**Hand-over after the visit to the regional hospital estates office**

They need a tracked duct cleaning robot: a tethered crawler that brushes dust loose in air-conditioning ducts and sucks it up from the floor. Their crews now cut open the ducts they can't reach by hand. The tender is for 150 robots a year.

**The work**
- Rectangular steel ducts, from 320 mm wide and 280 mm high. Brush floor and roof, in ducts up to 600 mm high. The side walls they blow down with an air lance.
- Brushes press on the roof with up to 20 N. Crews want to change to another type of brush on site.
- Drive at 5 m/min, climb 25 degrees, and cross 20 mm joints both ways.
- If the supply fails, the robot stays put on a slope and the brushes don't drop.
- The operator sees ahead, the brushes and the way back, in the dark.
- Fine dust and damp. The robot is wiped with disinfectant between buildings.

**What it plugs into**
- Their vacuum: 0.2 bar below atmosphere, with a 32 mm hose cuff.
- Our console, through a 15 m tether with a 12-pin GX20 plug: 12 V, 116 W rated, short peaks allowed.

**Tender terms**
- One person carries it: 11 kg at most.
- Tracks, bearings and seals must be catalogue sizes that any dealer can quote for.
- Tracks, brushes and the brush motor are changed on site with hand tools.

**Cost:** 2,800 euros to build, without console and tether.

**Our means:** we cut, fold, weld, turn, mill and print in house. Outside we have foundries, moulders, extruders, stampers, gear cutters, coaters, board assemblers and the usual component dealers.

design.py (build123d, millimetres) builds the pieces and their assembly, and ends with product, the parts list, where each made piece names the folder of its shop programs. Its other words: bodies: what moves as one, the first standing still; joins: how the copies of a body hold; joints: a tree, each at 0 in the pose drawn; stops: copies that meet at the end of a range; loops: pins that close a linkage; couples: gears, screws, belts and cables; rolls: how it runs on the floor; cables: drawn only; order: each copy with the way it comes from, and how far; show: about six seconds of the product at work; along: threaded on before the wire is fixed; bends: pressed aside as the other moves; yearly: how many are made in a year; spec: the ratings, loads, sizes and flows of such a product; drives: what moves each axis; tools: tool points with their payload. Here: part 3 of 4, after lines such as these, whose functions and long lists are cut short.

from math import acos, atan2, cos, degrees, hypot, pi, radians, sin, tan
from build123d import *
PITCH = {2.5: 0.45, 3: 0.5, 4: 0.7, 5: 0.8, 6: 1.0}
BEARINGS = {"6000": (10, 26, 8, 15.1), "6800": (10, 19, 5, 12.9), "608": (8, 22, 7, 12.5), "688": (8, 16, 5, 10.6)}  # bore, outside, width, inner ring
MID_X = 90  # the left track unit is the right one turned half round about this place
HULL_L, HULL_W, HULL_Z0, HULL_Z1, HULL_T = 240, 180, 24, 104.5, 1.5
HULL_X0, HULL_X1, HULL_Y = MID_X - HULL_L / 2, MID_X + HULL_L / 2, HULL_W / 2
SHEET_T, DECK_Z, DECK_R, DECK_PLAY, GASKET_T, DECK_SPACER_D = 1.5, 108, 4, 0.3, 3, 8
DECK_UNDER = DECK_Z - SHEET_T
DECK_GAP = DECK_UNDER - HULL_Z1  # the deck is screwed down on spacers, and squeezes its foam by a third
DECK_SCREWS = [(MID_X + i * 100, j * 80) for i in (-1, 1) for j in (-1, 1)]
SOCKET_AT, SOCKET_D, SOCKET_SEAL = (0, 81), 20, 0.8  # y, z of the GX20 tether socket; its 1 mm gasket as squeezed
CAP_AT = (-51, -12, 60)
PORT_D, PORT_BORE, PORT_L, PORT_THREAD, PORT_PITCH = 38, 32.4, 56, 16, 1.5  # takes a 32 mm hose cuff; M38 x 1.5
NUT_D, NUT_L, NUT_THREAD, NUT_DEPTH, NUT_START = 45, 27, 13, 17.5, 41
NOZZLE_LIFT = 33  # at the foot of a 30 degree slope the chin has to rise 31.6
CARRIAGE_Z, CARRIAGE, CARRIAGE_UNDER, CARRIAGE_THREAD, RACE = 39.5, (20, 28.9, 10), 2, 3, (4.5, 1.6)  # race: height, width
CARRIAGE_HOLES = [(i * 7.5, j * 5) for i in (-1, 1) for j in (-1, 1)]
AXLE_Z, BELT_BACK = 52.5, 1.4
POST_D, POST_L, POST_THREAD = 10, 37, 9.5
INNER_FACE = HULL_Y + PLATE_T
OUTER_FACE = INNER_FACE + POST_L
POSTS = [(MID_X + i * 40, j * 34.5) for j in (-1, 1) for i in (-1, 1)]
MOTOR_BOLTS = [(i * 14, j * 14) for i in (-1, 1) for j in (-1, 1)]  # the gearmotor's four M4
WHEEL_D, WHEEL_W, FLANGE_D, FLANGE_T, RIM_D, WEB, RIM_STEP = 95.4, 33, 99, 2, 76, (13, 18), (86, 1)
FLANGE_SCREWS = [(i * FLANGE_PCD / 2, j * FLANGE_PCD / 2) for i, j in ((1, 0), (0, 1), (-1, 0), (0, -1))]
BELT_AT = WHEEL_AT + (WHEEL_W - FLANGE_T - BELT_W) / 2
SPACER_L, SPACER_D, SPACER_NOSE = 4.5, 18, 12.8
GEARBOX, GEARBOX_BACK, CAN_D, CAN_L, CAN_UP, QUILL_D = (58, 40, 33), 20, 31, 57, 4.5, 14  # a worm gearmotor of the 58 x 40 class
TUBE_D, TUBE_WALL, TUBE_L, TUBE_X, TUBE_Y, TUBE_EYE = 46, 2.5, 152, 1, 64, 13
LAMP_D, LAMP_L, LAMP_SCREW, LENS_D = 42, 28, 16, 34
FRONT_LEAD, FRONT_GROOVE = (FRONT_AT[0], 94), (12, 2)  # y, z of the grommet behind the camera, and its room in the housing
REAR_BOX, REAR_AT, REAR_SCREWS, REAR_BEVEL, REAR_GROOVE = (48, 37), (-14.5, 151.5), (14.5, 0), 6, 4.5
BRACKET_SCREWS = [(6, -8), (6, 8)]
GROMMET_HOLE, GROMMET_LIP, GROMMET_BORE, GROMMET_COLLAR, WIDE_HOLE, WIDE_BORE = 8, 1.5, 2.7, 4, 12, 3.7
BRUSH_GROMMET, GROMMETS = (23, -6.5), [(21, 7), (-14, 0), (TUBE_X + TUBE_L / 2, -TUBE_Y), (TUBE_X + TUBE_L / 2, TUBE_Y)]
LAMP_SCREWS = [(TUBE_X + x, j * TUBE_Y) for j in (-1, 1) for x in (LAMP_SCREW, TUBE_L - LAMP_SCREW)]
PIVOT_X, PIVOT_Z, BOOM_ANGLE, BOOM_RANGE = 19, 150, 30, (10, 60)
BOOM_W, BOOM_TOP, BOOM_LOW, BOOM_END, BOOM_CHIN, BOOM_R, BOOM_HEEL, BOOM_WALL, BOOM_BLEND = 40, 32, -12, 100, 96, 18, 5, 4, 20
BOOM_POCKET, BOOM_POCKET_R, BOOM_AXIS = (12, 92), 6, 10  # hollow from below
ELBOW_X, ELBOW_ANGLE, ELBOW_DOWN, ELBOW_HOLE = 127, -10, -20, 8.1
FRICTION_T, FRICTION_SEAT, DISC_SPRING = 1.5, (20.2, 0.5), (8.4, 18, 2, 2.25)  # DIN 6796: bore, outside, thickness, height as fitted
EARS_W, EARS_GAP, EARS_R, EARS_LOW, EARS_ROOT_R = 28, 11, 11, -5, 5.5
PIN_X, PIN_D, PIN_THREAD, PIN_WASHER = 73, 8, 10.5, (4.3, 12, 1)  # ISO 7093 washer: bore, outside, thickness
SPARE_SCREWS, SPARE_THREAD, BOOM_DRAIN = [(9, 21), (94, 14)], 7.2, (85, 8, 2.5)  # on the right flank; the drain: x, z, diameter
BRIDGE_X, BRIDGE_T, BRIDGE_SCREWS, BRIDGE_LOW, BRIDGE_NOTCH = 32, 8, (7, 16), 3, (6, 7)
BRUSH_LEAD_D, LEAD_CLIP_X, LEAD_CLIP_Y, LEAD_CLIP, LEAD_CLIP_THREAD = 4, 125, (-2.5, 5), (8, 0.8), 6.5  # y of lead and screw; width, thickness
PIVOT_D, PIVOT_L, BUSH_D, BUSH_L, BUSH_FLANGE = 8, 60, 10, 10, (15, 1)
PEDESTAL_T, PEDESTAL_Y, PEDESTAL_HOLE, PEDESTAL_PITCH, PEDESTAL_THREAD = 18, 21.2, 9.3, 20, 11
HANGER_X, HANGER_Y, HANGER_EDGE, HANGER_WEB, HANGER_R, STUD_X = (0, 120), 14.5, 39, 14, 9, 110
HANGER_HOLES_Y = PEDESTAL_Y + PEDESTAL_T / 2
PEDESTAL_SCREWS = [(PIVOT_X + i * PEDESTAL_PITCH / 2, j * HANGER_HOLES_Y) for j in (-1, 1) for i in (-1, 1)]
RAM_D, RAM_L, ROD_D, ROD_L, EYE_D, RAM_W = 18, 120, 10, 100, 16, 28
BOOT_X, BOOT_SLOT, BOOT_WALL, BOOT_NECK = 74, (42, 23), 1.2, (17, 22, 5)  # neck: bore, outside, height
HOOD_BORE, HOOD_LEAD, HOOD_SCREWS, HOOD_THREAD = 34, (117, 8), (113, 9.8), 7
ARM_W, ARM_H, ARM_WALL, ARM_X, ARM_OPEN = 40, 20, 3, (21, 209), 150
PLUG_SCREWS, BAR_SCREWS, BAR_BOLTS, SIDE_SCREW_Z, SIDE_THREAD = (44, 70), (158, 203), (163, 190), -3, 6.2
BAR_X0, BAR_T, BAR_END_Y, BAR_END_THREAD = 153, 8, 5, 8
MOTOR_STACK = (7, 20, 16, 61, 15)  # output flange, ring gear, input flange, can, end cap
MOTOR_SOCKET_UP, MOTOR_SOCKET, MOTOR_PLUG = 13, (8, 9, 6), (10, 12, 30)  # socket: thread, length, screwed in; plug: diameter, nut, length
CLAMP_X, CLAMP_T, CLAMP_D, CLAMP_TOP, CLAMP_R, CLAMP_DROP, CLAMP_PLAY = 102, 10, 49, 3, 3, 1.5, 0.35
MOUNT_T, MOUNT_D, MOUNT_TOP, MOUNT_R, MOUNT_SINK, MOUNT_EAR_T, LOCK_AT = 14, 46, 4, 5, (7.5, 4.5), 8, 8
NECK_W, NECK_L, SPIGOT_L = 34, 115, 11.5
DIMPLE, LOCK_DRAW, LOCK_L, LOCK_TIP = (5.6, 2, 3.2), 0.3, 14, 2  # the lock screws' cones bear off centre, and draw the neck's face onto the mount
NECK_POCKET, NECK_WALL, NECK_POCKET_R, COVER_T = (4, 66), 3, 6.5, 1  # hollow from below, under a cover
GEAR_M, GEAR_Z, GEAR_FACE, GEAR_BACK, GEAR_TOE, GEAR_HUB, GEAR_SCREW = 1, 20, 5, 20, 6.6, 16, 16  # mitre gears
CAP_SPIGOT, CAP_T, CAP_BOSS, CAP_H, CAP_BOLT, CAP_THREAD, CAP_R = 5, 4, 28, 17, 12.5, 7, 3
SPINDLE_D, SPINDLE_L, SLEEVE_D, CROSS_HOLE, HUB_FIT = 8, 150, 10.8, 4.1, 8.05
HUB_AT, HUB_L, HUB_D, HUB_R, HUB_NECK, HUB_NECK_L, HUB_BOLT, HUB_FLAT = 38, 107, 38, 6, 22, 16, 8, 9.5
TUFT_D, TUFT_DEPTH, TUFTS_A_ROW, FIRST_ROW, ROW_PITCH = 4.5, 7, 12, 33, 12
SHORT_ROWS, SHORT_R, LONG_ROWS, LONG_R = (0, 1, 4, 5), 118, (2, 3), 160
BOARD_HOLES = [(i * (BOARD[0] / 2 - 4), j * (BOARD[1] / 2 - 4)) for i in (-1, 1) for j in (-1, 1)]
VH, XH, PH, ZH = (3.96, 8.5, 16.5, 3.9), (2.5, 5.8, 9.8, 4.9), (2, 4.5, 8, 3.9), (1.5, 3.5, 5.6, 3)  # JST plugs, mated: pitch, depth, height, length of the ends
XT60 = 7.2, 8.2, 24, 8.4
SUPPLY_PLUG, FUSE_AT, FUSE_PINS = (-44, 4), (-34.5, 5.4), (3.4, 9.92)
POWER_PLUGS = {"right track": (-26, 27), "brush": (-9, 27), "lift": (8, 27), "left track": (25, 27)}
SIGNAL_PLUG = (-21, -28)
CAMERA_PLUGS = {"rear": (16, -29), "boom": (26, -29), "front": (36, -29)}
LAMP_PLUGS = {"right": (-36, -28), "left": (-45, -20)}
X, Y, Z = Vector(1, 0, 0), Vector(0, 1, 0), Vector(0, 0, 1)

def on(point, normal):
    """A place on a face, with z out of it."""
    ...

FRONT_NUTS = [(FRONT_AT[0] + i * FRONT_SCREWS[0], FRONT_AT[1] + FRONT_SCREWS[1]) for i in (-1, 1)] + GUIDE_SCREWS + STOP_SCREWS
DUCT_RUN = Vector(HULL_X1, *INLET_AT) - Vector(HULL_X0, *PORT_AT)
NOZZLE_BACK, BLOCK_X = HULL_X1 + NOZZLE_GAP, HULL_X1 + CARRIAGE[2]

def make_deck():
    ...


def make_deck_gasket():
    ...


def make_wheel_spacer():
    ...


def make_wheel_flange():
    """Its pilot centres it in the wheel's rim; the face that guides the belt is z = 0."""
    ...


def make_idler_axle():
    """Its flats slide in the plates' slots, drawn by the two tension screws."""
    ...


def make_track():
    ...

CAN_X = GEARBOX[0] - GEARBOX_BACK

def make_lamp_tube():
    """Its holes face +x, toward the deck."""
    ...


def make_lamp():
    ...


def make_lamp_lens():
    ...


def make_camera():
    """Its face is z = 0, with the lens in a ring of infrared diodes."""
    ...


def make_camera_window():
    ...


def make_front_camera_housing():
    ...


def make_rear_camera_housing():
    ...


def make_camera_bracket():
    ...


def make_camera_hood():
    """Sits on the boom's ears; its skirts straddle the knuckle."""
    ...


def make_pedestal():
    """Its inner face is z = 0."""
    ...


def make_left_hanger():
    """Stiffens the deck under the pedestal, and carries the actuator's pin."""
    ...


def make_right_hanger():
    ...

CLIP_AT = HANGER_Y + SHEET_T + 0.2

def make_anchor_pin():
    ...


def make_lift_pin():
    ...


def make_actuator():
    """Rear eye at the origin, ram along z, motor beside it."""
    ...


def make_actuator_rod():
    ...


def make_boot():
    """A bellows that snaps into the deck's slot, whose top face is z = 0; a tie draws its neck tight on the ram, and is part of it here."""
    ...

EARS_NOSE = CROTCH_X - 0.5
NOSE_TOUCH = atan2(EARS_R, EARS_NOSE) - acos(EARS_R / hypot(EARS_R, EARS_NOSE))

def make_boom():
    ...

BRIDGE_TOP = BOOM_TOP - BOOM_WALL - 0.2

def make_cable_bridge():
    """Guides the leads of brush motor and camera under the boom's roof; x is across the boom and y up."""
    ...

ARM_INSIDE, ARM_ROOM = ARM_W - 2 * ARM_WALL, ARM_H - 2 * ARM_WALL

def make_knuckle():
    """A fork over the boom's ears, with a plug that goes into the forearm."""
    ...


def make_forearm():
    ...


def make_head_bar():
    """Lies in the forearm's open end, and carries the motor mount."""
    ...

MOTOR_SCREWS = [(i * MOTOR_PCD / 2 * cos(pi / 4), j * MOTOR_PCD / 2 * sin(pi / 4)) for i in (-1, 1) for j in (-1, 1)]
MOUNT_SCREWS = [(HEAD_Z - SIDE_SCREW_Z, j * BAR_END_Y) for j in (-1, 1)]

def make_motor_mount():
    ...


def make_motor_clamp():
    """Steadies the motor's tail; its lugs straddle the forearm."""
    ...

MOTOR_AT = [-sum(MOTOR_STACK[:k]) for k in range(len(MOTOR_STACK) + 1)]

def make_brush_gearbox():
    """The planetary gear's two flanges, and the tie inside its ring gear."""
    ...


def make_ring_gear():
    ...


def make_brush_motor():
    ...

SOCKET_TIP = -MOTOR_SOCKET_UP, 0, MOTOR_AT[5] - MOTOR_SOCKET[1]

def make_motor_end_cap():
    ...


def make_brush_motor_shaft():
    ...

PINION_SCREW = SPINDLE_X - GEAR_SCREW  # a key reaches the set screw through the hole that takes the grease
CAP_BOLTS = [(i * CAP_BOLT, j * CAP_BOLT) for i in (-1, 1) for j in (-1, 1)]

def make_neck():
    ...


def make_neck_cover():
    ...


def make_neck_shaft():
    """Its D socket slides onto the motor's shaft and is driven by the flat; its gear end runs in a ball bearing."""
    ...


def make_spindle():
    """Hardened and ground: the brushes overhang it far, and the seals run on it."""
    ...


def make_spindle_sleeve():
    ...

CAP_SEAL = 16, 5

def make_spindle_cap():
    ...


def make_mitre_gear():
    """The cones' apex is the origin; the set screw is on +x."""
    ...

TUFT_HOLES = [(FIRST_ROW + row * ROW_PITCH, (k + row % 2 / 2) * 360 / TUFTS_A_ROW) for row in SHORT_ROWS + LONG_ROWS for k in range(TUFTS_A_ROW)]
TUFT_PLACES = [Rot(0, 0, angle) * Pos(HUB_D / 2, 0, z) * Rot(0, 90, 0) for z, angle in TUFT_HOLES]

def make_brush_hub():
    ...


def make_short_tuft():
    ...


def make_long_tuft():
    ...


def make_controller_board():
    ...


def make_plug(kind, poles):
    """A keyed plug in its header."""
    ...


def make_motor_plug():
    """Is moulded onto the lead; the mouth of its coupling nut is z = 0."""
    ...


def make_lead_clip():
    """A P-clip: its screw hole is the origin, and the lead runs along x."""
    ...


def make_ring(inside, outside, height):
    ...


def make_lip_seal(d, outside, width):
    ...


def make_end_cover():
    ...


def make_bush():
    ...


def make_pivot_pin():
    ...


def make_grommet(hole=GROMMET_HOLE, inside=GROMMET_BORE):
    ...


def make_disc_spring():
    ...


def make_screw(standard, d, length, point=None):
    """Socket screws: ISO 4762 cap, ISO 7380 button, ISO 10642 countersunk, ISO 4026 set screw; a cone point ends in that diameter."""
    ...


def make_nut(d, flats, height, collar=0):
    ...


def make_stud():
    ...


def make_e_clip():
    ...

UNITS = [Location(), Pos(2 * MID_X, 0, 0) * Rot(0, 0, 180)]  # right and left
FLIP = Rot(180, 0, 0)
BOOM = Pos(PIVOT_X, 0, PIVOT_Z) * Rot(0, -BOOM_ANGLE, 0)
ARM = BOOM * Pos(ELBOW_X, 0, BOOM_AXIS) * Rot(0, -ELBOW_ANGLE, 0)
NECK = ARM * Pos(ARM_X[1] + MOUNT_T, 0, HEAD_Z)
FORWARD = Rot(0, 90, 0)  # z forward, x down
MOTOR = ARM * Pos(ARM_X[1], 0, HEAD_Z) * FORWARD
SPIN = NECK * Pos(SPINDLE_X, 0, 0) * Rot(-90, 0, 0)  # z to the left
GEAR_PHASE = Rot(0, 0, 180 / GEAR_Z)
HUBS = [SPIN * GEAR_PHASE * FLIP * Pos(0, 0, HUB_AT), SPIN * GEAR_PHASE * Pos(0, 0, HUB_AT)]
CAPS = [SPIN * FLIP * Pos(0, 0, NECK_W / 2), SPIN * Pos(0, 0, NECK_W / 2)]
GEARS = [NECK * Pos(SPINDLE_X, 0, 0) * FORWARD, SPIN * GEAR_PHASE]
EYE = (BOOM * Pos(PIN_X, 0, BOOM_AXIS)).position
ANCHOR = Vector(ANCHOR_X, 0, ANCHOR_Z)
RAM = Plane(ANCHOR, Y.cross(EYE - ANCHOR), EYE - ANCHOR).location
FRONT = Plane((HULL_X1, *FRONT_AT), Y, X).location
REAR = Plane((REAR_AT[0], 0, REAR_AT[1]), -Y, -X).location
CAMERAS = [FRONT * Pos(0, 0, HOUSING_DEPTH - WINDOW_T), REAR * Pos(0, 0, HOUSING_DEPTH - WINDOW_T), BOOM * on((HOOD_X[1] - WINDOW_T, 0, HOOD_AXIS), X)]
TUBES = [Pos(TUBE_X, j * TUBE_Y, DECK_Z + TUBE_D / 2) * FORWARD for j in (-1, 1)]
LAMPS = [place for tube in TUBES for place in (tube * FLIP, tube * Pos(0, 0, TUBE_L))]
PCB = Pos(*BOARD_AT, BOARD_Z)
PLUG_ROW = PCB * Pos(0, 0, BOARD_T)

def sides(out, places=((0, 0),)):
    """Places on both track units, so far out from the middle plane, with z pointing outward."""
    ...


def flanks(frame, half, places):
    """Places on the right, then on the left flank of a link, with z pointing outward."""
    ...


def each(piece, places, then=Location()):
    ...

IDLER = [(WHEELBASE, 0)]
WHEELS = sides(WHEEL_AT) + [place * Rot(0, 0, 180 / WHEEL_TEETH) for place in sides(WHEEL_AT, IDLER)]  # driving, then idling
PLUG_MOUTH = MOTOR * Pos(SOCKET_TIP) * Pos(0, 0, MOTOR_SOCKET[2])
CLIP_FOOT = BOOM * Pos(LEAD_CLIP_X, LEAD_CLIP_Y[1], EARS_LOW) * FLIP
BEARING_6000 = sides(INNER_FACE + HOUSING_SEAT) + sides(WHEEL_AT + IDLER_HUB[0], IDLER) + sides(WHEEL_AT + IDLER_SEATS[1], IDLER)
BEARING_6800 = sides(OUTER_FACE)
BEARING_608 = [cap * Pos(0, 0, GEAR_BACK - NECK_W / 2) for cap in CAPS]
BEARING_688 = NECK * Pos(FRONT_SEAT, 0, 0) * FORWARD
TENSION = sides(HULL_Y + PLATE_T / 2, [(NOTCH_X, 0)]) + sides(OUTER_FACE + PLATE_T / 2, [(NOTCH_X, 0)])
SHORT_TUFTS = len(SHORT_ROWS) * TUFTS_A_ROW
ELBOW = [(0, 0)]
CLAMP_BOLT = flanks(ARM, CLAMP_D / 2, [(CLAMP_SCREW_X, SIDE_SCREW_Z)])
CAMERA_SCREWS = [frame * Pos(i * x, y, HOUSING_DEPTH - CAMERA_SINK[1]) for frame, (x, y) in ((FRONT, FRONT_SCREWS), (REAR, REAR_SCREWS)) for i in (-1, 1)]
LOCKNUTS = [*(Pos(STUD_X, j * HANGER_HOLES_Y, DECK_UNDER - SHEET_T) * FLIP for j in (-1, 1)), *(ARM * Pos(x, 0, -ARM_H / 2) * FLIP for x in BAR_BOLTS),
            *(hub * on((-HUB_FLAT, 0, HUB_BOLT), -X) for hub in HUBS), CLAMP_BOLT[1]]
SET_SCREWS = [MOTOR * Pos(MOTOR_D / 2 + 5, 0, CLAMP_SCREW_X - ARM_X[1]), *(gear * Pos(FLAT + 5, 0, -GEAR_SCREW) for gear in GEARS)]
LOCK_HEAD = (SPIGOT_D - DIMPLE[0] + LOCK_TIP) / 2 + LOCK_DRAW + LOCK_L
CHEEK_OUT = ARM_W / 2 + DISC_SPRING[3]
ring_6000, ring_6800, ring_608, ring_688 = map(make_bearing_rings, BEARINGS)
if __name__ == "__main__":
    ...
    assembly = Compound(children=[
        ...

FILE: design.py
        *each(make_wheel_flange(), WHEELS),  # Wheel flange
        *each(make_screw("ISO10642", 2.5, 10), [place * Pos(*at, -FLANGE_T) for place in WHEELS for at in FLANGE_SCREWS], FLIP),  # Flange screw
        *each(make_idler_axle(), sides(INNER_FACE + POST_L / 2, IDLER)),  # Idler axle
        *each(make_wheel_spacer(), sides(OUTER_FACE - SPACER_L) + sides(INNER_FACE, IDLER) + [place * FLIP for place in sides(OUTER_FACE, IDLER)]),  # Wheel spacer
        *each(ring_6000[0], BEARING_6000),  # Inner ring 6000
        *each(ring_6000[1], BEARING_6000),  # Outer ring 6000
        *each(ring_6800[0], BEARING_6800),  # Inner ring 6800
        *each(ring_6800[1], BEARING_6800),  # Outer ring 6800
        *each(make_ring(6.4, 12, 1.6), sides(OUTER_FACE + BEARINGS["6800"][2])),  # Washer M6
        *each(make_screw("ISO7380", 6, 12), sides(OUTER_FACE + BEARINGS["6800"][2] + 1.6)),  # Shaft screw
        *each(make_screw("ISO4762", 3, 30), TENSION, FORWARD),  # Tension screw
        *each(make_track(), sides(BELT_AT)),  # Track
        # board
        PCB * make_controller_board(),  # Controller board-1
        *each(make_screw("ISO7380", 3, 6), [PLUG_ROW * Pos(at) for at in BOARD_HOLES] + [Pos(*at, DECK_UNDER) * FLIP for at in BRACKET_SCREWS]),  # Small screw
        PLUG_ROW * Pos(SUPPLY_PLUG) * Rot(0, 0, 90) * make_plug(XT60, 2),  # Supply plug-1
        *each(make_plug(VH, 2), [PLUG_ROW * Pos(at) for at in POWER_PLUGS.values()]),  # Power plug
        PLUG_ROW * Pos(SIGNAL_PLUG) * make_plug(XH, 4),  # Signal plug-1
        *each(make_plug(ZH, 3), [PLUG_ROW * Pos(at) for at in CAMERA_PLUGS.values()]),  # Camera plug
        *each(make_plug(PH, 2), [PLUG_ROW * Pos(at) for at in LAMP_PLUGS.values()]),  # Lamp plug
        # deck, lamps and cameras
        Pos(0, 0, HULL_Z1) * make_deck_gasket(),  # Deck gasket-1
        *each(make_ring(4.3, DECK_SPACER_D, DECK_GAP), [Pos(*at, HULL_Z1) for at in DECK_SCREWS]),  # Deck spacer
        Pos(0, 0, DECK_Z) * make_deck(),  # Deck-1
        *each(make_screw("ISO7380", 4, 8), [Pos(*at, DECK_Z) for at in DECK_SCREWS]),  # Deck screw
        *each(make_grommet(), [*(Pos(*at, DECK_Z) for at in GROMMETS), on((HULL_X1 - HULL_T, *FRONT_LEAD), -X)]),  # Grommet
        Pos(*BRUSH_GROMMET, DECK_Z) * make_grommet(WIDE_HOLE, WIDE_BORE),  # Wide grommet-1
        *each(make_lamp_tube(), TUBES),  # Lamp tube
        *each(make_lamp(), LAMPS),  # Lamp
        *each(make_lamp_lens(), LAMPS, Pos(0, 0, -4)),  # Lamp lens
        *each(make_screw("ISO7380", 4, 10), [Pos(*at, DECK_UNDER) * FLIP for at in LAMP_SCREWS]),  # Lamp screw
        FRONT * make_front_camera_housing(),  # Front camera housing-1
        REAR * make_rear_camera_housing(),  # Rear camera housing-1
        Location() * make_camera_bracket(),  # Camera bracket-1
        *each(make_screw("ISO4762", 3, 20), CAMERA_SCREWS),  # Camera screw
        *each(make_camera(), CAMERAS),  # Camera
        *each(make_camera_window(), CAMERAS),  # Camera window
        # lift
        *each(make_pedestal(), [Plane((PIVOT_X, j * PEDESTAL_Y, PIVOT_Z), -j * X, j * Y).location for j in (-1, 1)]),  # Pedestal
        *each(make_screw("ISO4762", 5, 12), [Pos(*at, DECK_UNDER - SHEET_T) * FLIP for at in PEDESTAL_SCREWS]),  # Pedestal screw
        Location() * make_right_hanger(),  # Right hanger-1
        Location() * make_left_hanger(),  # Left hanger-1
        *each(make_stud(), [Pos(STUD_X, j * HANGER_HOLES_Y, DECK_Z) * FLIP for j in (-1, 1)]),  # Stud
        *each(make_nut(4, 7, 3.2, 1.8), LOCKNUTS),  # Locknut
        Pos(BOOT_X, 0, DECK_Z) * make_boot(),  # Boot-1
        RAM * make_actuator(),  # Actuator-1
        RAM * Pos(0, 0, (EYE - ANCHOR).length) * make_actuator_rod(),  # Actuator rod-1
        on(ANCHOR, Y) * make_anchor_pin(),  # Anchor pin-1
        *each(make_e_clip(), flanks(Pos(ANCHOR), CLIP_AT + 0.025, ELBOW)),  # E-clip
        on(EYE, Y) * make_lift_pin(),  # Lift pin-1
        *each(make_ring(*PIN_WASHER), flanks(BOOM, BOOM_W / 2, [(PIN_X, BOOM_AXIS)])),  # Washer M4
        *each(make_screw("ISO7380", 4, 10), flanks(BOOM, BOOM_W / 2 + PIN_WASHER[2], [(PIN_X, BOOM_AXIS)])),  # Lift pin screw
        on((PIVOT_X, -PIVOT_L / 2, PIVOT_Z), Y) * make_pivot_pin(),  # Pivot pin-1
        *each(make_bush(), flanks(BOOM, BOOM_W / 2, ELBOW)),  # Bush
        # boom
        BOOM * make_boom(),  # Boom-1
        BOOM * Plane((BRIDGE_X, 0, 0), Y, X).location * make_cable_bridge(),  # Cable bridge-1
        *each(make_screw("ISO10642", 3, 10), flanks(BOOM, BOOM_W / 2, [(BRIDGE_X, z) for z in BRIDGE_SCREWS])),  # Bridge screw
        CLIP_FOOT * make_lead_clip(),  # Lead clip-1
        CLIP_FOOT * Pos(0, 0, 2 * LEAD_CLIP[1]) * make_screw("ISO7380", 3, 6),  # Clip screw-1
        *each(make_screw("ISO7380", 4, 6), flanks(BOOM, BOOM_W / 2, SPARE_SCREWS)[:2]),  # Heel screw
        BOOM * make_camera_hood(),  # Camera hood-1
        *each(make_screw("ISO4762", 3, 30), [BOOM * Pos(HOOD_SCREWS[0], j * HOOD_SCREWS[1], EARS_LOW) * FLIP for j in (-1, 1)]),  # Hood screw
        # elbow and forearm
        *each(make_ring(8.4, ARM_H, FRICTION_T), flanks(ARM, EARS_W / 2 - FRICTION_SEAT[1], ELBOW)),  # Friction washer
        *each(make_disc_spring(), flanks(ARM, ARM_W / 2, ELBOW)),  # Disc spring
        flanks(ARM, CHEEK_OUT, ELBOW)[1] * make_screw("ISO4762", 8, 55),  # Elbow bolt-1
        flanks(ARM, CHEEK_OUT, ELBOW)[0] * make_nut(8, 13, 6.8, 2.4),  # Elbow nut-1
        ARM * make_knuckle(),  # Knuckle-1
        ARM * make_forearm(),  # Forearm-1
        ARM * make_head_bar(),  # Head bar-1
        *each(make_screw("ISO7380", 4, 8), flanks(ARM, ARM_W / 2, [(x, SIDE_SCREW_Z) for x in PLUG_SCREWS + BAR_SCREWS])),  # Arm screw
        CLAMP_BOLT[0] * make_screw("ISO4762", 4, 55),  # Clamp bolt-1
        *each(make_screw("ISO7380", 4, 18), [ARM * Pos(x, 0, BAR_T - ARM_ROOM / 2) for x in BAR_BOLTS]),  # Bar bolt
        MOTOR * make_motor_mount(),  # Motor mount-1
        *each(make_screw("ISO4762", 4, 16), [MOTOR * Pos(*at, MOUNT_T - MOUNT_SINK[1]) for at in MOTOR_SCREWS]),  # Mount screw
        *each(make_screw("ISO4762", 4, 10), [MOTOR * Pos(*at, MOUNT_EAR_T - MOUNT_SINK[1]) for at in MOUNT_SCREWS]),  # Ear screw
        MOTOR * Pos(0, 0, CLAMP_X - ARM_X[1]) * make_motor_clamp(),  # Motor clamp-1
        MOTOR * make_brush_gearbox(),  # Brush gearbox-1
        MOTOR * make_ring_gear(),  # Ring gear-1
        MOTOR * make_brush_motor(),  # Brush motor-1
        MOTOR * make_motor_end_cap(),  # Motor end cap-1
        MOTOR * make_brush_motor_shaft(),  # Brush motor shaft-1
        PLUG_MOUTH * make_motor_plug(),  # Motor plug-1
        *each(make_screw("ISO4026", 4, 5), SET_SCREWS, FORWARD),  # Set screw
        # twin-brush head
        NECK * make_neck(),  # Neck-1

        NECK * Pos(sum(NECK_POCKET) / 2, 0, -NECK_W / 2) * FLIP * make_neck_cover(),  # Neck cover-1
        *each(make_screw("ISO4762", 5, LOCK_L, LOCK_TIP), flanks(NECK, LOCK_HEAD, [(LOCK_AT - MOUNT_T, 0)])),  # Lock screw
        NECK * Pos(PINION_SCREW, 0, -NECK_W / 2) * FLIP * make_screw("ISO4026", 5, 5),  # Grease plug-1
        NECK * Pos(NECK_L, 0, 0) * FORWARD * make_end_cover(),  # End cover-1
        NECK * FORWARD * make_neck_shaft(),  # Neck shaft-1
        BEARING_688 * ring_688[0],  # Inner ring 688-1
        BEARING_688 * ring_688[1],  # Outer ring 688-1
        *each(make_mitre_gear(), GEARS),  # Mitre gear
        SPIN * GEAR_PHASE * make_spindle(),  # Spindle-1
        SPIN * make_spindle_sleeve(),  # Spindle sleeve-1
        *each(make_spindle_cap(), CAPS),  # Spindle cap
        *each(ring_608[0], BEARING_608),  # Inner ring 608
        *each(ring_608[1], BEARING_608),  # Outer ring 608
        *each(make_lip_seal(SPINDLE_D, *CAP_SEAL), CAPS, Pos(0, 0, CAP_H - CAP_SEAL[1])),  # Spindle seal
        *each(make_screw("ISO4762", 3, 10), [cap * Pos(*at, CAP_T) for cap in CAPS for at in CAP_BOLTS]),  # Cap screw
        *each(make_brush_hub(), HUBS),  # Brush hub
        *each(make_screw("ISO4762", 4, 25), HUBS, on((HUB_FLAT, 0, HUB_BOLT), X)),  # Cross bolt
        *each(make_short_tuft(), [hub * place for hub in HUBS for place in TUFT_PLACES[:SHORT_TUFTS]]),  # Short tuft
        *each(make_long_tuft(), [hub * place for hub in HUBS for place in TUFT_PLACES[SHORT_TUFTS:]]),  # Long tuft
    ])


# ---------------------------------------------------------------- product


def made(name, material, finish, **more):
    return {name: {"folder": name.lower().replace(" ", "_"), "material": material, "finish": finish, **more}}


def bought(name, sold_as, finish=None, **more):
    return {name: {"bought": sold_as, **({"finish": finish} if finish else {}), **more}}


def thread(d, start, end, male=False, pitch=None):
    return {"male": male, "d": d, "pitch": pitch or PITCH[d], "from": list(start), "to": list(end)}


def n(name, *numbers):
    """The names of these copies."""
    return [f"{name}-{k}" for k in numbers]


def run(name, first, count):
    return n(name, *range(first, first + count))


def way(frame, direction):
    return (frame * Pos(direction)).position - frame.position


def at(frame, *point):
    return (frame * Pos(*point)).position


def put(copies, direction=None, travel=40, **more):
    return {"put": [copies] if isinstance(copies, str) else copies, **({"from": direction, "travel": travel} if direction else {}), **more}


def group(name, *steps):
    return {"group": name, "steps": list(steps)}


def hinge(name, parent, body, point, axis, **more):
    return {"name": name, "type": "hinge", "on": parent, "moves": body, "at": point, "axis": axis, **more}


ALU, STEEL, FREE_STEEL, ACETAL = "aluminium 6061-T6", "stainless steel 304", "stainless steel 303", "acetal (POM)"
YELLOW, BLACK, BRIGHT, WHITE, RUBBER = "#f2a50c paint", "#1b1b1d paint", "aluminium", "#ecece8 plastic", "black rubber"
WORM_MOTOR = "worm gear motor 12 V 20 W, 200:1, 20 rpm, 3 N m, 8 mm hollow D shaft, 17 mm pilot, 4 x M4 on a 28 mm square"
ACTUATOR = "lead screw linear actuator 12 V 15 W, 400 N, stroke 50, 10 mm/s, self-locking, with limit switches"
BRUSH_MOTOR = "42 mm planetary gear motor 12 V 35 W, 16:1, 257 rpm, 1.1 N m, with an M8 socket on its back"
BALL_GUIDE = "miniature linear ball guide MGN9C, stainless, sealed carriage, black rail 63 long"
LAMP = "sealed LED lamp 12 V 3 W, 42 mm"

pieces = {
    **made("Hull", STEEL, BLACK),
    **made("End ledge", STEEL, BLACK),
    **made("Deck", STEEL, BLACK),
    **made("Deck gasket", "foam", "black foam"),
    **made("Suction tube", STEEL, "stainless steel"),
    **made("Hose port", STEEL, "stainless steel", threads=[thread(PORT_D, (0, 0, PORT_L), (0, 0, PORT_L - PORT_THREAD), True, PORT_PITCH)]),
    **made("Hose nut", STEEL, "steel", threads=[thread(PORT_D, (0, 0, 0), (0, 0, NUT_THREAD), False, PORT_PITCH)]),
    **made("Nozzle", "PA12", "#1d1d1f plastic"),
    **made("Nozzle wiper", "felt", "black felt"),
    **made("Nozzle block", ALU, "black anodised"),
    **made("Inner plate", ALU, YELLOW),
    **made("Outer plate", ALU, YELLOW),
    **made("Post", ALU, BRIGHT),
    **made("Roller", ACETAL, WHITE),
    **made("Drive wheel", ACETAL, WHITE),
    **made("Idler wheel", ACETAL, WHITE),
    **made("Wheel flange", ALU, "black anodised"),
    **made("Wheel spacer", ALU, BRIGHT),
    **made("Bearing housing", ALU, BRIGHT),
    **made("Drive shaft", FREE_STEEL, "stainless steel"),
    **made("Idler axle", FREE_STEEL, "stainless steel"),
    **made("Lamp tube", ALU, BRIGHT),
    **made("Front camera housing", ALU, BRIGHT),
    **made("Rear camera housing", ALU, BRIGHT),
    **made("Camera bracket", STEEL, YELLOW),
    **made("Camera window", "acrylic", "clear"),
    **made("Camera hood", ALU, YELLOW),
    **made("Controller board", "FR4", "green"),
    **made("Pedestal", ALU, YELLOW),
    **made("Left hanger", STEEL, "stainless steel"),
    **made("Right hanger", STEEL, "stainless steel"),
    **made("Anchor pin", FREE_STEEL, "stainless steel"),
    **made("Lift pin", FREE_STEEL, "stainless steel"),
    **made("Boom", ALU, YELLOW),
    **made("Cable bridge", ACETAL, "black plastic"),
    **made("Knuckle", ALU, YELLOW),
    **made("Forearm", "aluminium 6063-T6", YELLOW),
    **made("Head bar", ALU, YELLOW),
    **made("Motor mount", ALU, YELLOW),
    **made("Motor clamp", ALU, YELLOW),
    **made("Neck", ALU, YELLOW),
    **made("Neck cover", "aluminium 5052-H32", YELLOW),
    **made("Spindle cap", ALU, BRIGHT),
    **made("Neck shaft", FREE_STEEL, "stainless steel"),
    **made("Spindle", "stainless steel 420", "stainless steel"),
    **made("Spindle sleeve", ALU, BRIGHT),
    **made("Brush hub", "PP", WHITE),
    **bought("Track", "double-sided timing belt HTD 680-8M-30", RUBBER, material="rubber CR", grams=140),
    **bought("Track motor", WORM_MOTOR, "zinc steel", material="steel", grams=330, threads=[thread(4, (*p, 0), (*p, -11)) for p in MOTOR_BOLTS]),
    **bought("Track motor output", WORM_MOTOR, "steel", material="steel", grams=30),
    **bought("Guide rail", BALL_GUIDE, "blackened steel", material="stainless steel", grams=24),
    **bought("Guide carriage", BALL_GUIDE, "stainless steel", material="stainless steel", grams=16,
             threads=[thread(3, (*p, CARRIAGE[2]), (*p, CARRIAGE[2] - CARRIAGE_THREAD)) for p in CARRIAGE_HOLES]),
    **bought("Actuator", ACTUATOR, BRIGHT, material="aluminium", grams=290),
    **bought("Actuator rod", ACTUATOR, "chrome", material="stainless steel", grams=50),
    **bought("Brush gearbox", BRUSH_MOTOR, BRIGHT, material="aluminium", grams=130, threads=[thread(4, (*p, 0), (*p, -MOTOR_STACK[0])) for p in MOTOR_SCREWS]),
    **bought("Ring gear", BRUSH_MOTOR, "blackened steel", material="steel", grams=60),
    **bought("Brush motor", BRUSH_MOTOR, BLACK, material="steel", grams=300),
    **bought("Motor end cap", BRUSH_MOTOR, BRIGHT, material="aluminium", grams=20,
             threads=[thread(MOTOR_SOCKET[0], SOCKET_TIP, (*SOCKET_TIP[:2], MOTOR_AT[5]), True, 1)]),
    **bought("Brush motor shaft", BRUSH_MOTOR, "steel", material="steel", grams=20),
    **bought("Mitre gear", "case-hardened mitre bevel gear, module 1, 20 teeth, bore 8", "blackened steel", material="steel", grams=17,
             threads=[thread(4, (GEAR_HUB / 2, 0, -GEAR_SCREW), (4, 0, -GEAR_SCREW))]),
    **bought("Short tuft", "tuft of 0.5 mm nylon bristles, 106 long", "#101012 plastic", material="PA6", grams=1.1),
    **bought("Long tuft", "tuft of 0.5 mm nylon bristles, 150 long", "#101012 plastic", material="PA6", grams=1.6),
    **bought("Lamp", LAMP, BRIGHT, material="aluminium", grams=30, threads=[thread(4, (LAMP_D / 2, 0, -LAMP_SCREW), (LAMP_D / 2 - 10, 0, -LAMP_SCREW))]),
    **bought("Lamp lens", LAMP, "clear", material="PC", grams=3),
    **bought("Camera", "wide-angle infrared camera 9 V 0.8 W, 16 mm", "black plastic", material="ABS", grams=8),
    **bought("Tether socket", "GX20 panel socket, 12 pins", "nickel", material="zinc", grams=22, threads=[thread(SOCKET_D, (0, 0, 0), (0, 0, -9), True, 1)]),
    **bought("Socket nut", "panel nut M20x1", "nickel", material="brass", grams=4, threads=[thread(SOCKET_D, (0, 0, 0), (0, 0, 3), False, 1)]),
    **bought("Socket gasket", "flat rubber gasket 20x24x1 for a GX20 socket", RUBBER, material="rubber EPDM", grams=0.2),
    **bought("Deck spacer", "spacer washer 4.3x8x2", "stainless steel", material="stainless steel", grams=0.6),
    **bought("Dust cap", "rubber dust cap for a GX20 socket", RUBBER, material="rubber EPDM", grams=6),
    **bought("Supply plug", "XT60 board plug and socket, 2 poles, 30 A", "#e8c21a plastic", material="PA6", grams=7),
    **bought("Motor plug", "sealed, keyed M8 cable plug with coupling nut, 4 contacts of 4 A, two a pole", "black plastic", material="PA6", grams=5,
             threads=[thread(MOTOR_SOCKET[0], (0, 0, 0), (0, 0, -MOTOR_SOCKET[2]), False, 1)]),
    **bought("Lead clip", "nylon P-clip for a 4 mm lead, M3 hole", "black plastic", material="PA6", grams=0.3),
    **bought("Power plug", "JST VH header and plug, 2 poles, 10 A", WHITE, material="PA6", grams=1.5),
    **bought("Signal plug", "JST XH header and plug, 4 poles", WHITE, material="PA6", grams=0.7),
    **bought("Camera plug", "JST ZH header and plug, 3 poles", WHITE, material="PA6", grams=0.2),
    **bought("Lamp plug", "JST PH header and plug, 2 poles", WHITE, material="PA6", grams=0.3),
    **bought("Boot", "rubber bellows with neck tie, for a 42 x 23 slot, to grip 18 mm", RUBBER, material="rubber EPDM", grams=7),
    **bought("Grommet", "split rubber sealing grommet for an 8 mm hole, 3 mm lead", RUBBER, material="rubber EPDM", grams=0.3),
    **bought("Wide grommet", "split rubber sealing grommet for a 12 mm hole, 4 mm lead", RUBBER, material="rubber EPDM", grams=1.2),
    **bought("Shaft seal", "radial lip seal 10x19x5 NBR", RUBBER, material="rubber NBR", grams=2),
    **bought("Spindle seal", "radial lip seal 8x16x5 NBR", RUBBER, material="rubber NBR", grams=1.5),
    **bought("End cover", "rubber-coated bore cover 22x4 NBR", RUBBER, material="rubber NBR", grams=3),
    **bought("Bush", "flanged plain bush 8x10x10", "bronze", material="sintered bronze", grams=3),
    **bought("Friction washer", "fibre friction washer 8.4x20x1.5, ground to thickness", "brown plastic", material="phenolic laminate", grams=0.5),
    **bought("Disc spring", "conical disc spring washer DIN 6796 8.4x18x2, free height 2.6", "stainless steel", material="stainless spring steel 301", grams=3.1),
    **bought("Lock screw", "socket cap screw M5x14 with a 90 degree cone point", "stainless steel", material="stainless steel", grams=3.6,
             threads=[thread(5, (0, 0, 0), (0, 0, -LOCK_L), True)]),
    **bought("Washer M4", "large washer 4.3x12x1, ISO 7093", "stainless steel", material="stainless steel", grams=0.8),
    **bought("Key", "parallel key DIN 6885 A 4x4x18", "steel", material="steel", grams=2),
}
STANDARD = {
    "Cuff ring": "ORING 32x3", "Housing ring": "ORING 22x2", "Side clinch nut": "CLINCH M5", "Deck clinch nut": "CLINCH M4",
    "Small clinch nut": "CLINCH M3", "Standoff": "STANDOFF M3x8", "Stud": "STUD M4x10", "Rail screw": "ISO4762 M3x8",
    "Stop screw": "ISO4762 M3x6", "Block screw": "ISO4762 M3x8", "Nozzle screw": "ISO7380 M4x10",
    "Post screw": "ISO10642 M4x14", "Plate screw": "ISO7380 M5x10", "Housing screw": "ISO4762 M4x20", "Shaft screw": "ISO7380 M6x12",
    "Tension screw": "ISO4762 M3x30", "Small screw": "ISO7380 M3x6", "Deck screw": "ISO7380 M4x8", "Lamp screw": "ISO7380 M4x10",
    "Camera screw": "ISO4762 M3x20", "Pedestal screw": "ISO4762 M5x12", "Lift pin screw": "ISO7380 M4x10", "Bridge screw": "ISO10642 M3x10",
    "Heel screw": "ISO7380 M4x6", "Hood screw": "ISO4762 M3x30", "Elbow bolt": "ISO4762 M8x55", "Arm screw": "ISO7380 M4x8",
    "Bar bolt": "ISO7380 M4x18", "Clamp bolt": "ISO4762 M4x55", "Mount screw": "ISO4762 M4x16", "Set screw": "ISO4026 M4x5",
    "Ear screw": "ISO4762 M4x10", "Grease plug": "ISO4026 M5x5", "Cap screw": "ISO4762 M3x10", "Cross bolt": "ISO4762 M4x25",
    "Locknut": "ISO10511 M4", "Elbow nut": "ISO7040 M8", "Washer M6": "ISO7089 M6",
    "E-clip": "DIN6799 5", "Pivot pin": "ISO2338 8x60", "Flange screw": "ISO10642 M2.5x10", "Clip screw": "ISO7380 M3x6",
    **{f"{ring} ring {name}": f"BEARING {name}" for name in BEARINGS for ring in ("Inner", "Outer")},
}
for name, size in STANDARD.items():
    pieces |= bought(name, size, "stainless steel" if size.startswith(("ISO", "DIN")) else None)
pieces["Nozzle screw"]["finish"] = "blackened steel"
for name in ("Side clinch nut", "Deck clinch nut", "Small clinch nut", "Standoff", "Stud"):  # the hardened kind, made for stainless sheet
    pieces[name] |= {"material": "stainless steel 420", "finish": "stainless steel"}

OFF_BOOM, ALONG_ARM, OFF_ARM = way(BOOM, Z), way(ARM, X), way(ARM, Z)
LONG_TUFTS = len(LONG_ROWS) * TUFTS_A_ROW
TUFTS = [run("Short tuft", 1 + k * SHORT_TUFTS, SHORT_TUFTS) + run("Long tuft", 1 + k * LONG_TUFTS, LONG_TUFTS) for k in (0, 1)]
GEARMOTOR = ["Brush gearbox-1", "Ring gear-1", "Brush motor-1", "Motor end cap-1"]
PLUGS = ["Supply plug-1", *run("Power plug", 1, 4), "Signal plug-1", *run("Camera plug", 1, 3), *run("Lamp plug", 1, 2)]
FRONT_CLINCH = run("Small clinch nut", 1, len(FRONT_NUTS))
rings = lambda name, k: [f"Inner ring {name}-{k}", f"Outer ring {name}-{k}"]

bodies = {
    "hull": ["Hull-1"],
    "nozzle": ["Nozzle-1", "Nozzle wiper-1", *run("Block screw", 1, 8), *(copy for name in ("Guide carriage", "Nozzle block", "Nozzle screw") for copy in n(name, 1, 2))],
    "dust cap": ["Dust cap-1"],
    "actuator": ["Actuator-1"],
    "actuator rod": ["Actuator rod-1"],
    "boom": ["Boom-1", "Cable bridge-1", "Camera hood-1", "Camera-3", "Camera window-3", "Lift pin-1", "Lead clip-1", "Clip screw-1", *run("Bridge screw", 1, 4),
             *(copy for name in ("Bush", "Washer M4", "Lift pin screw", "Heel screw", "Hood screw", "Friction washer") for copy in n(name, 1, 2))],
    "forearm": ["Knuckle-1", "Forearm-1", "Head bar-1", "Elbow bolt-1", "Elbow nut-1", *n("Disc spring", 1, 2), "Motor mount-1", "Motor clamp-1", "Set screw-1", "Neck-1",
                "Neck cover-1", "End cover-1", "Grease plug-1", "Outer ring 688-1", "Motor plug-1",
                *GEARMOTOR, *run("Arm screw", 1, 8), *run("Mount screw", 1, 4), *run("Cap screw", 1, 8), "Clamp bolt-1", *n("Locknut", 3, 4, 7),
                *(copy for name in ("Bar bolt", "Lock screw", "Ear screw", "Spindle cap", "Outer ring 608", "Spindle seal") for copy in n(name, 1, 2))],
    "neck shaft": ["Brush motor shaft-1", "Neck shaft-1", "Mitre gear-1", "Inner ring 688-1", "Set screw-2"],
    "brushes": ["Spindle-1", "Spindle sleeve-1", "Mitre gear-2", "Set screw-3", *n("Locknut", 5, 6), *TUFTS[0], *TUFTS[1],
                *(copy for name in ("Inner ring 608", "Brush hub", "Cross bolt") for copy in n(name, 1, 2))],
}

# TIG welds, unbroken, at the ledges, the suction tube and the hose port; cameras and windows are potted in silicone.
# Every screw without a locknut is set with thread locker. Screws, studs and gearboxes at holes of hull and deck are bedded in sealant,
# as are the boot's rim, the grommets' slits and the spindle's caps.
joins = [
    *([copy, "Hull-1", "weld"] for copy in [*n("End ledge", 1, 2), "Suction tube-1", "Hose port-1"]), ["Deck gasket-1", "Deck-1", "glue"], ["Boot-1", "Deck-1", "snap"],
    *([copy, "Hull-1", "press"] for copy in run("Side clinch nut", 1, 6) + run("Deck clinch nut", 1, 4) + FRONT_CLINCH + run("Standoff", 1, 4)),
    *([copy, "Deck-1", "press"] for copy in n("Stud", 1, 2)),
    *([copy, "Deck-1", "snap"] for copy in run("Grommet", 1, 4) + ["Wide grommet-1"]), ["Grommet-5", "Hull-1", "snap"],
    ["Nozzle wiper-1", "Nozzle-1", "glue"], ["Knuckle-1", "Forearm-1", "glue"], ["Neck cover-1", "Neck-1", "glue"],
    *([copy, "Boom-1", "glue"] for copy in n("Friction washer", 1, 2)),
    *([copy, "Controller board-1", "solder"] for copy in PLUGS),
    *([f"{name}-{k}", housing, "glue"] for k, housing in enumerate(["Front camera housing-1", "Rear camera housing-1", "Camera hood-1"], 1)
      for name in ("Camera", "Camera window")),
    *([copy, "Boom-1", "press"] for copy in n("Bush", 1, 2)), *([copy, "Anchor pin-1", "snap"] for copy in n("E-clip", 1, 2)),
    ["End cover-1", "Neck-1", "press"], ["Outer ring 688-1", "Neck-1", "press"], ["Inner ring 688-1", "Neck shaft-1", "press"],
    *([f"{name}-{k}", f"Spindle cap-{k}", how] for k in (1, 2) for name, how in (("Outer ring 608", "glue"), ("Spindle seal", "press"))),
    *([copy, "Spindle-1", "press"] for copy in n("Inner ring 608", 1, 2)),
    *([copy, f"Brush hub-{k + 1}", "press"] for k in (0, 1) for copy in TUFTS[k]),
]

ELBOW_UP = degrees(acos(EARS_R / hypot(EARS_NOSE, ARM_H / 2)) + NOSE_TOUCH - atan2(ARM_H / 2, EARS_NOSE))
ELBOW_RANGE = [ELBOW_DOWN - ELBOW_ANGLE + 0.2, round(ELBOW_UP - ELBOW_ANGLE, 1)]
joints = [
    hinge("boom lift", "hull", "boom", BOOM.position, -Y, range=[a - BOOM_ANGLE for a in BOOM_RANGE]),
    hinge("actuator swing", "hull", "actuator", ANCHOR, Y, range=[-11, 6]),
    # The stroke ends at the limit switches, with the boom at 9 and 62 degrees.
    {"name": "actuator stroke", "type": "slide", "on": "actuator", "moves": "actuator rod", "at": EYE, "axis": way(RAM, Z), "range": [-23, 27]},
    hinge("elbow", "boom", "forearm", ARM.position, -Y, range=ELBOW_RANGE, holds_by=["Friction washer-1", "Knuckle-1"]),  # set with key and spanner
    hinge("brush motor", "forearm", "neck shaft", NECK.position, ALONG_ARM),
    hinge("brush spindle", "forearm", "brushes", SPIN.position, Y),
    {"name": "nozzle float", "type": "slide", "on": "hull", "moves": "nozzle", "at": [BLOCK_X, 0, CARRIAGE_Z], "axis": Z, "range": [0, NOZZLE_LIFT],
     "holds_by": "load"},
    {"name": "dust cap", "type": "ball", "on": "hull", "moves": "dust cap", "at": CAP_AT, "axis": Z, "slack": True},
]
couples = [{"follows": "brush spindle", "drive": "brush motor", "ratio": -1, "between": ["Mitre gear-2", "Mitre gear-1"]}]
drives = [
    # 400 N on the 39 mm lever at 60 degrees, and on the 58 mm at 30
    {"joint": "boom lift", "by": ["Actuator-1", "Actuator rod-1"], "rated": 15, "peak": 23, "speed": 10, "brake": True},
    {"joint": "brush motor", "by": ["Brush gearbox-1", "Brush motor shaft-1"], "rated": 1.1, "peak": 1.75, "speed": 1540},
]
unit_steps = []
for k, (hand, unit) in enumerate(zip(("right", "left"), UNITS), 1):
    out, ahead = way(unit, -Y), way(unit, X)
    drive_screws, idler_screws = run("Flange screw", 4 * k - 3, 4), run("Flange screw", 4 * k + 5, 4)
    bodies[f"{hand} drive"] = [f"{name}-{k}" for name in ("Track motor output", "Drive shaft", "Key", "Drive wheel", "Wheel flange", "Wheel spacer",
                                                          "Inner ring 6000", "Inner ring 6800", "Washer M6", "Shaft screw")] + drive_screws
    bodies[f"{hand} idler"] = [f"Idler wheel-{k}", f"Wheel flange-{k + 2}", *n("Outer ring 6000", k + 2, k + 4), *idler_screws]
    joints += [hinge(f"{hand} track", "hull", f"{hand} drive", sides(BELT_AT)[k - 1].position, Y),
               hinge(f"{hand} idler", "hull", f"{hand} idler", sides(BELT_AT, IDLER)[k - 1].position, Y)]
    for m in (2 * k - 1, 2 * k):
        bodies[f"roller {m}"] = [f"Roller-{m}"]
        joints.append(hinge(f"roller {m}", "hull", f"roller {m}", sides(BELT_AT, POSTS[:2])[m - 1].position, Y))
    couples.append({"follows": f"{hand} idler", "drive": f"{hand} track", "between": [f"Idler wheel-{k}", f"Drive wheel-{k}"], "belt": f"Track-{k}"})
    drives.append({"joint": f"{hand} track", "by": [f"Track motor-{k}", f"Track motor output-{k}"], "rated": 3, "peak": 6, "speed": 120, "brake": True})
    joins += [[f"Shaft seal-{k}", f"Bearing housing-{k}", "press"], [f"Outer ring 6000-{k}", f"Bearing housing-{k}", "press"],
              [f"Outer ring 6800-{k}", f"Outer plate-{k}", "press"],
              [f"Inner ring 6000-{k}", f"Drive shaft-{k}", "press"], *([copy, f"Idler wheel-{k}", "press"] for copy in n("Outer ring 6000", k + 2, k + 4))]
    unit_steps += [
        group(f"{hand} frame", put(f"Inner plate-{k}"), put(run("Post", 4 * k - 3, 4), out), put(run("Post screw", 4 * k - 3, 4), -out)),
        put(f"@{hand} frame", out), put(run("Plate screw", 3 * k - 2, 3), out),
        # The bearing is pressed onto the shaft by its inner ring, and then into the housing by its outer one
        group(f"{hand} shaft", put(f"Drive shaft-{k}"), put(rings("6000", k), -out, 50)),
        group(f"{hand} housing", put(f"Bearing housing-{k}"), put(f"Shaft seal-{k}", out), put(f"@{hand} shaft", out, 50), put(f"Housing ring-{k}", -out, 40)),
        put([f"Track motor-{k}", f"Track motor output-{k}"], path=[out * -4.5, Z * 28, out * -8.2, Z * 2.3, out * -2, ahead * 0.3, Z * 11, out * -4, Z * 60]),
        put(f"@{hand} housing", out, 80), put(run("Housing screw", 4 * k - 3, 4), out), put(f"Key-{k}", ahead, 10),
        put(f"Idler axle-{k}", out), put(f"Tension screw-{k}", ahead), put(f"Wheel spacer-{k + 2}", out, 50),
        put(n("Roller", 2 * k - 1, 2 * k), out, 50),
        group(f"{hand} idler", put(f"Idler wheel-{k}"), put(rings("6000", k + 2), -out), put(rings("6000", k + 4), out)),
        # The belt goes on and comes off together with its wheels, while the idler is slack
        group(f"{hand} belt", put(f"Track-{k}"), put(f"Drive wheel-{k}", out, 50), put(f"@{hand} idler", out, 50),
              put(n("Wheel flange", k, k + 2), -out), put(drive_screws + idler_screws, -out)),
        put(f"@{hand} belt", out, 50), put(n("Wheel spacer", k, k + 4), out),
        group(f"{hand} cover", put(f"Outer plate-{k}"), put(rings("6800", k), -out)),
        put(f"@{hand} cover", out), put(run("Post screw", 4 * k + 5, 4), out), put(f"Washer M6-{k}", out), put(f"Shaft screw-{k}", out),
        put(f"Tension screw-{k + 2}", ahead),
    ]


def camera_group(name, housing, k):
    looks = way(CAMERAS[k - 1], Z)
    return group(name, put(housing), put(f"Camera-{k}", looks), put(f"Camera window-{k}", looks))


def brush_steps(k):
    """The tufts go in column by column; then the brush is bolted to the spindle."""
    hub, columns = HUBS[k - 1], {}
    for copy, (_, angle) in zip(TUFTS[k - 1], TUFT_HOLES):
        columns.setdefault(angle, []).append(copy)
    return [group(f"brush {k}", put(f"Brush hub-{k}"), *(put(copies, way(hub * Rot(0, 0, angle), X), 12) for angle, copies in columns.items())),
            put(f"@brush {k}", way(hub, Z), 50), put(f"Cross bolt-{k}", way(hub, X)), put(f"Locknut-{k + 4}", way(hub, -X), 15)]


def both(copies, travel=20):
    """Two steps: the first half of the copies comes from the right, the other from the left."""
    return [put(copies[:len(copies) // 2], -Y, travel), put(copies[len(copies) // 2:], Y, travel)]


order = [
    put("Hull-1"), put(run("Standoff", 1, 4), -Z, 15), put(FRONT_CLINCH, path=[X * -16, Y * -5, Z * 100]),
    *(put(run("Side clinch nut", k, 3), path=[Y * -22 * j, Z * 100]) for k, j in ((1, -1), (4, 1))),
    *(put(n("Deck clinch nut", k, k + 2), path=[Z * -5, Y * -15 * j, Z * 40]) for k, j in ((1, -1), (2, 1))),
    put("Suction tube-1", DUCT_RUN.normalized(), 260), put("Hose port-1", -X), put(n("End ledge", 1, 2), Z),
    *unit_steps,
    put("Grommet-5", -X, 10), put("Socket gasket-1", -X), put("Tether socket-1", -X), put("Socket nut-1", X, 20), put("Dust cap-1", -X),
    group("hose nut", put("Hose nut-1"), put("Cuff ring-1", X)), put("@hose nut", -X),
    group("board", put("Controller board-1"), put(PLUGS, Z)), put("@board", Z, 100), put(run("Small screw", 1, 4), Z, 100),
    *(put([f"Guide rail-{k}", f"Guide carriage-{k}"], X) for k in (1, 2)), put(n("Rail screw", 2, 3, 5, 6) + n("Stop screw", 1, 2), X),
    put(n("Rail screw", 1, 4), X, aside={copy: Z * NOZZLE_LIFT for copy in n("Guide carriage", 1, 2)}), put(n("Nozzle block", 1, 2), X), put(run("Block screw", 1, 8), X),
    group("nozzle", put("Nozzle-1"), put("Nozzle wiper-1", -X)), put("@nozzle", X), put(n("Nozzle screw", 1, 2), Z),
    camera_group("front camera", "Front camera housing-1", 1), put("@front camera", X), put(n("Camera screw", 1, 2), X),
    group("deck",
          put("Deck-1"), put(n("Stud", 1, 2), Z, 15), put("Deck gasket-1", -Z), put(run("Deck spacer", 1, 4), -Z, 10),
          put(run("Grommet", 1, 4) + ["Wide grommet-1"], Z, 10), put("Boot-1", Z, 10),
          put("Camera bracket-1", Z), put(n("Small screw", 5, 6), -Z),
          camera_group("rear camera", "Rear camera housing-1", 2), put("@rear camera", -X), put(n("Camera screw", 3, 4), -X),
          put(["Right hanger-1", "Left hanger-1"], -Z), put(n("Locknut", 1, 2), -Z),
          put(["Actuator-1", "Actuator rod-1"], way(RAM, -Z), 180), put("Anchor pin-1", Y), put("E-clip-1", -X, 12), put("E-clip-2", -X, 12),
          # Both leads are laid into the boom's open underside before bridge and clip close over them; the motor plug passes no hole
          group("boom", put("Boom-1"), *both(n("Bush", 1, 2)), put("Pivot pin-1", Y, 70), *both(n("Friction washer", 1, 2)),
                camera_group("hood", "Camera hood-1", 3), put("@hood", OFF_BOOM), put(n("Hood screw", 1, 2), -OFF_BOOM),
                put("Cable bridge-1", -OFF_BOOM, 50), *both(run("Bridge screw", 1, 4)), put("Lead clip-1", -OFF_BOOM, 15), put("Clip screw-1", -OFF_BOOM),
                put(n("Heel screw", 1, 2), -Y), *both(n("Pedestal", 1, 2))),
          put("@boom", Z, 80), put(run("Pedestal screw", 1, 4), -Z), put("Lift pin-1", Y, 50), *both(n("Washer M4", 1, 2)), *both(n("Lift pin screw", 1, 2)),
          *(step for k in (1, 2) for step in (group(f"lamps {k}", put(f"Lamp tube-{k}"), put([f"Lamp-{2 * k - 1}", f"Lamp lens-{2 * k - 1}"], -X),
                                                    put([f"Lamp-{2 * k}", f"Lamp lens-{2 * k}"], X)), put(f"@lamps {k}", Z, 60))),
          put(run("Lamp screw", 1, 4), -Z)),
    put("@deck", Z, 100), put(run("Deck screw", 1, 4), Z),
    group("forearm",
          put("Forearm-1"), put("Knuckle-1", -ALONG_ARM, 70), put("Head bar-1", ALONG_ARM, 70),
          *both(run("Arm screw", 1, 8)), put(n("Bar bolt", 1, 2), OFF_ARM), put(n("Locknut", 3, 4), -OFF_ARM),
          put("Motor clamp-1", -OFF_ARM), put("Clamp bolt-1", -Y, 65), put("Locknut-7", Y),
          group("gearmotor", put("Motor mount-1"), put([*GEARMOTOR, "Brush motor shaft-1"], -ALONG_ARM), put(run("Mount screw", 1, 4), ALONG_ARM)),
          put("@gearmotor", ALONG_ARM, 130), put(n("Ear screw", 1, 2), ALONG_ARM), put("Set screw-1", -OFF_ARM)),
    put("@forearm", ALONG_ARM), *both(n("Disc spring", 1, 2)), put("Elbow bolt-1", Y, 65), put("Elbow nut-1", -Y), put("Motor plug-1", -ALONG_ARM, 15),
    # Each bearing is pressed onto its shaft by the inner ring, with the shaft's other end backed up
    group("pinion shaft", put("Neck shaft-1"), put(rings("688", 1), ALONG_ARM)),
    group("spindle", put("Spindle-1"), put("Mitre gear-2", -Y, 90), put("Set screw-3", way(GEARS[1], X)), put("Spindle sleeve-1", Y, 90), put(rings("608", 1), -Y, 70)),
    group("head",
          put("Neck-1"), put("Neck cover-1", -OFF_ARM), put("@pinion shaft", ALONG_ARM, 130),
          put("Mitre gear-1", ALONG_ARM, 60), put("Set screw-2", -OFF_ARM), put("Grease plug-1", -OFF_ARM), put("End cover-1", ALONG_ARM),
          put("@spindle", -Y, 110), put(rings("608", 2), Y, 70),
          *(step for k, cap in enumerate(CAPS, 1) for step in (group(f"cap {k}", put(f"Spindle cap-{k}"), put(f"Spindle seal-{k}", way(cap, Z))),
                                                              put(f"@cap {k}", way(cap, Z), 80), put(run("Cap screw", 4 * k - 3, 4), way(cap, Z))))),
    put("@head", ALONG_ARM), *both(n("Lock screw", 1, 2)),
    *brush_steps(1), *brush_steps(2),
]


def cable(d, *points, finish=RUBBER):
    return {"d": d, "finish": finish, "through": [list(point) for point in points]}


def fixed(x, y, z, *direction):
    return "hull", Vector(x, y, z), Vector(direction).normalized()


def on_boom(x, y, z, *direction):
    return "boom", at(BOOM, x, y, z), way(BOOM, Vector(direction).normalized())


def on_arm(x, y, z, *direction):
    return "forearm", at(ARM, x, y, z), way(ARM, Vector(direction).normalized())


def from_plug(place, kind, rise=4):
    x, y, z = at(PLUG_ROW, *place, kind[2])
    return fixed(x, y, z, 0, 0, 1), fixed(x, y, z + rise, 0, 0, 1)


def up_through(grommet):
    return fixed(*grommet, DECK_UNDER - 3, 0, 0, 1), fixed(*grommet, DECK_Z + GROMMET_COLLAR, 0, 0, 1)


def service_loop(x, y, z0, z1, start, way=1, r=22):
    """A spare turn of lead about a place, which begins so many degrees round from +x and rises from z0 to z1."""
    angles = [radians(start + way * 90 * k) for k in range(5)]
    return [fixed(x + r * cos(a), y + r * sin(a), z0 + (z1 - z0) * k / 4, -way * sin(a), way * cos(a), 0) for k, a in enumerate(angles)]


def up_to_boom(y):
    """A lead loops past the pivot, and enters the boom behind the bridge."""
    return fixed(33, y, 126, 1, 0, 0.3), fixed(43, y, 141, 0, 0, 1), on_boom(BRIDGE_X - 17, y, 8, 0, 0, 1)


def lamp_leads(side, *route):
    y, z = GROMMETS[2 + side][1], DECK_Z + TUBE_D / 2
    rear, front = TUBE_X + LAMP_L + 4, TUBE_X + TUBE_L - LAMP_L - 4
    return [cable(3, *from_plug(list(LAMP_PLUGS.values())[side], PH, 20), *route, *up_through(GROMMETS[2 + side]), fixed(front - 25, y, z - 4, 1, 0, 0),
                  fixed(front, y, z - 4, 1, 0, 0)),
            cable(3, fixed(front, y, z + 4, -1, 0, 0), fixed(rear, y, z + 4, -1, 0, 0))]


# Supply: the console's 350 W supply, which its switch cuts, is set to 13.8 V; behind the tether's 0.2 ohm that leaves 11.9 V at the rated 9.7 A,
# and 10.9 V with all drives at their limits, 14.7 A. It comes through four 5 A pins a pole of the tether socket to J1 (30 A) and a 20 A blade fuse.
# The hull carries no mains, and needs no earth.
# Rails on the board: 12 V for the four bridges and the lamps; 9 V, 0.3 A for the cameras, from 9.5 V up (U8); 5 V, 0.1 A for the controller, link and video (U7).
# Right track motor: bridge U1, J2. Left track motor: U2, J3. Both limit at 3.2 A.
# Lift actuator (limit switches inside): U3, J4. It limits at 1.36 A, which is 435 N, and is switched off after a stroke's time.
# Brush motor, 3.6 A: bridge Q2 to Q5, limited at 5.5 A by the shunt R15, J5, and one lead to the plug on the motor's back.
# The motors' leads are 2 x 0.75 mm2, the supply's 2 x 2.5 mm2.
# Tipping: with the boom low, the tail lifts at 17 N on the brushes at rest. The controller turns them only with their tops running forward,
# so that their drag on the roof pushes the robot back, and the tail lifts at 25 N. Two guards act on the lift.
# It stops rising once it has added 0.96 N m to the brush's load, 1.01 with gear losses (3.3 A on R15), which is 20 N of contact at a friction of 0.3.
# Tilt sensor U11 (3.3 V from U12) reads the hull's pitch: if the tail rises by 1 degree while the lift rises or the brush is loaded,
# the controller halts the tracks and lets the boom down by 3 degrees. So the lift can't lever the tracks off the floor, even with the brush at rest.
# Lamps: 2 x 3 W, 0.5 A a side, looped from the front lamp to the rear one: switch Q1 (14 A), J10 and J11 (2 A).
# Each side has a resetting fuse of its own (F2, F3), which holds 1.1 A and trips by 1.95 A.
# Cameras: 9 V, ground and video on J7 (rear), J8 (boom) and J9 (front). U9 picks the one that the console's screen button asks for.
# J6 takes two twisted pairs and no ground to the socket's other four pins: RS-485, balanced by U10.
# The worm gears and the lead screw hold without brakes; there are no encoders.
# Each lead to the deck has a spare turn of 140 mm, so that it is plugged in with the deck lifted clear of the hull.
SOCKET_BACK, CAN_END, CAN_Y, CAN_Z = HULL_X0 + 16 - SOCKET_SEAL, CAN_X + CAN_L, HULL_Y - HULL_T - GEARBOX[2] / 2, AXLE_Z + CAN_UP
REAR_LEAD_X, LEAD_Y, LEAD_Z = REAR_AT[0] - 2, GROMMETS[0][1], BRIDGE_TOP - 3
CLIPPED = [(LEAD_CLIP_X + i * LEAD_CLIP[0] / 2, LEAD_CLIP_Y[0], EARS_LOW - LEAD_CLIP[1] - BRUSH_LEAD_D / 2) for i in (-1, 1)]
cables = [
    cable(6, *from_plug(SUPPLY_PLUG, XT60, 1), fixed(84, -33, 76, -1, 0.1, -0.1), fixed(50, -28, 68, -1, 0.2, 0), fixed(20, -8, 72, -1, 0.7, 0.3),
          fixed(SOCKET_BACK, 3, SOCKET_AT[1], -1, 0, 0)),
    cable(4, *from_plug(SIGNAL_PLUG, XH, 16), fixed(108, -54, 74, -1, 0.5, 0), fixed(46, -46, 68, -1, 0.1, 0), fixed(14, -24, 74, -0.7, 1, 0.2),
          fixed(SOCKET_BACK, -3, SOCKET_AT[1], -1, 0, 0)),
    cable(4, *from_plug(POWER_PLUGS["right track"], VH), fixed(122, -28, 69, 0, -1, 0), fixed(118, -54, 63, -0.4, -1, -0.3), fixed(CAN_END, -CAN_Y, CAN_Z, -1, 0, 0)),
    cable(4, *from_plug(POWER_PLUGS["left track"], VH, 12), fixed(166, 6, 80, -0.5, 1, 0), fixed(112, 58, 82, -1, 0.5, 0), fixed(80, 68, 84, -1, 0.2, 0),
          fixed(66, 71, 71, 0, 0, -1), fixed(81, CAN_Y, CAN_Z, 1, 0, 0), fixed(2 * MID_X - CAN_END, CAN_Y, CAN_Z, 1, 0, 0)),
    cable(4, *from_plug(POWER_PLUGS["lift"], VH, 1), fixed(170, -18, 63, 1, -0.7, 0), *service_loop(162, -40, 63, 69, 0, -1), fixed(162, -65, 71, -1, 0, 0),
          fixed(132, -38, 74, -0.2, 1, 0), fixed(114, -4, 62, -1, 0.5, -0.6), ("actuator", at(RAM, RAM_W / 2, 0, 14), way(RAM, -X))),
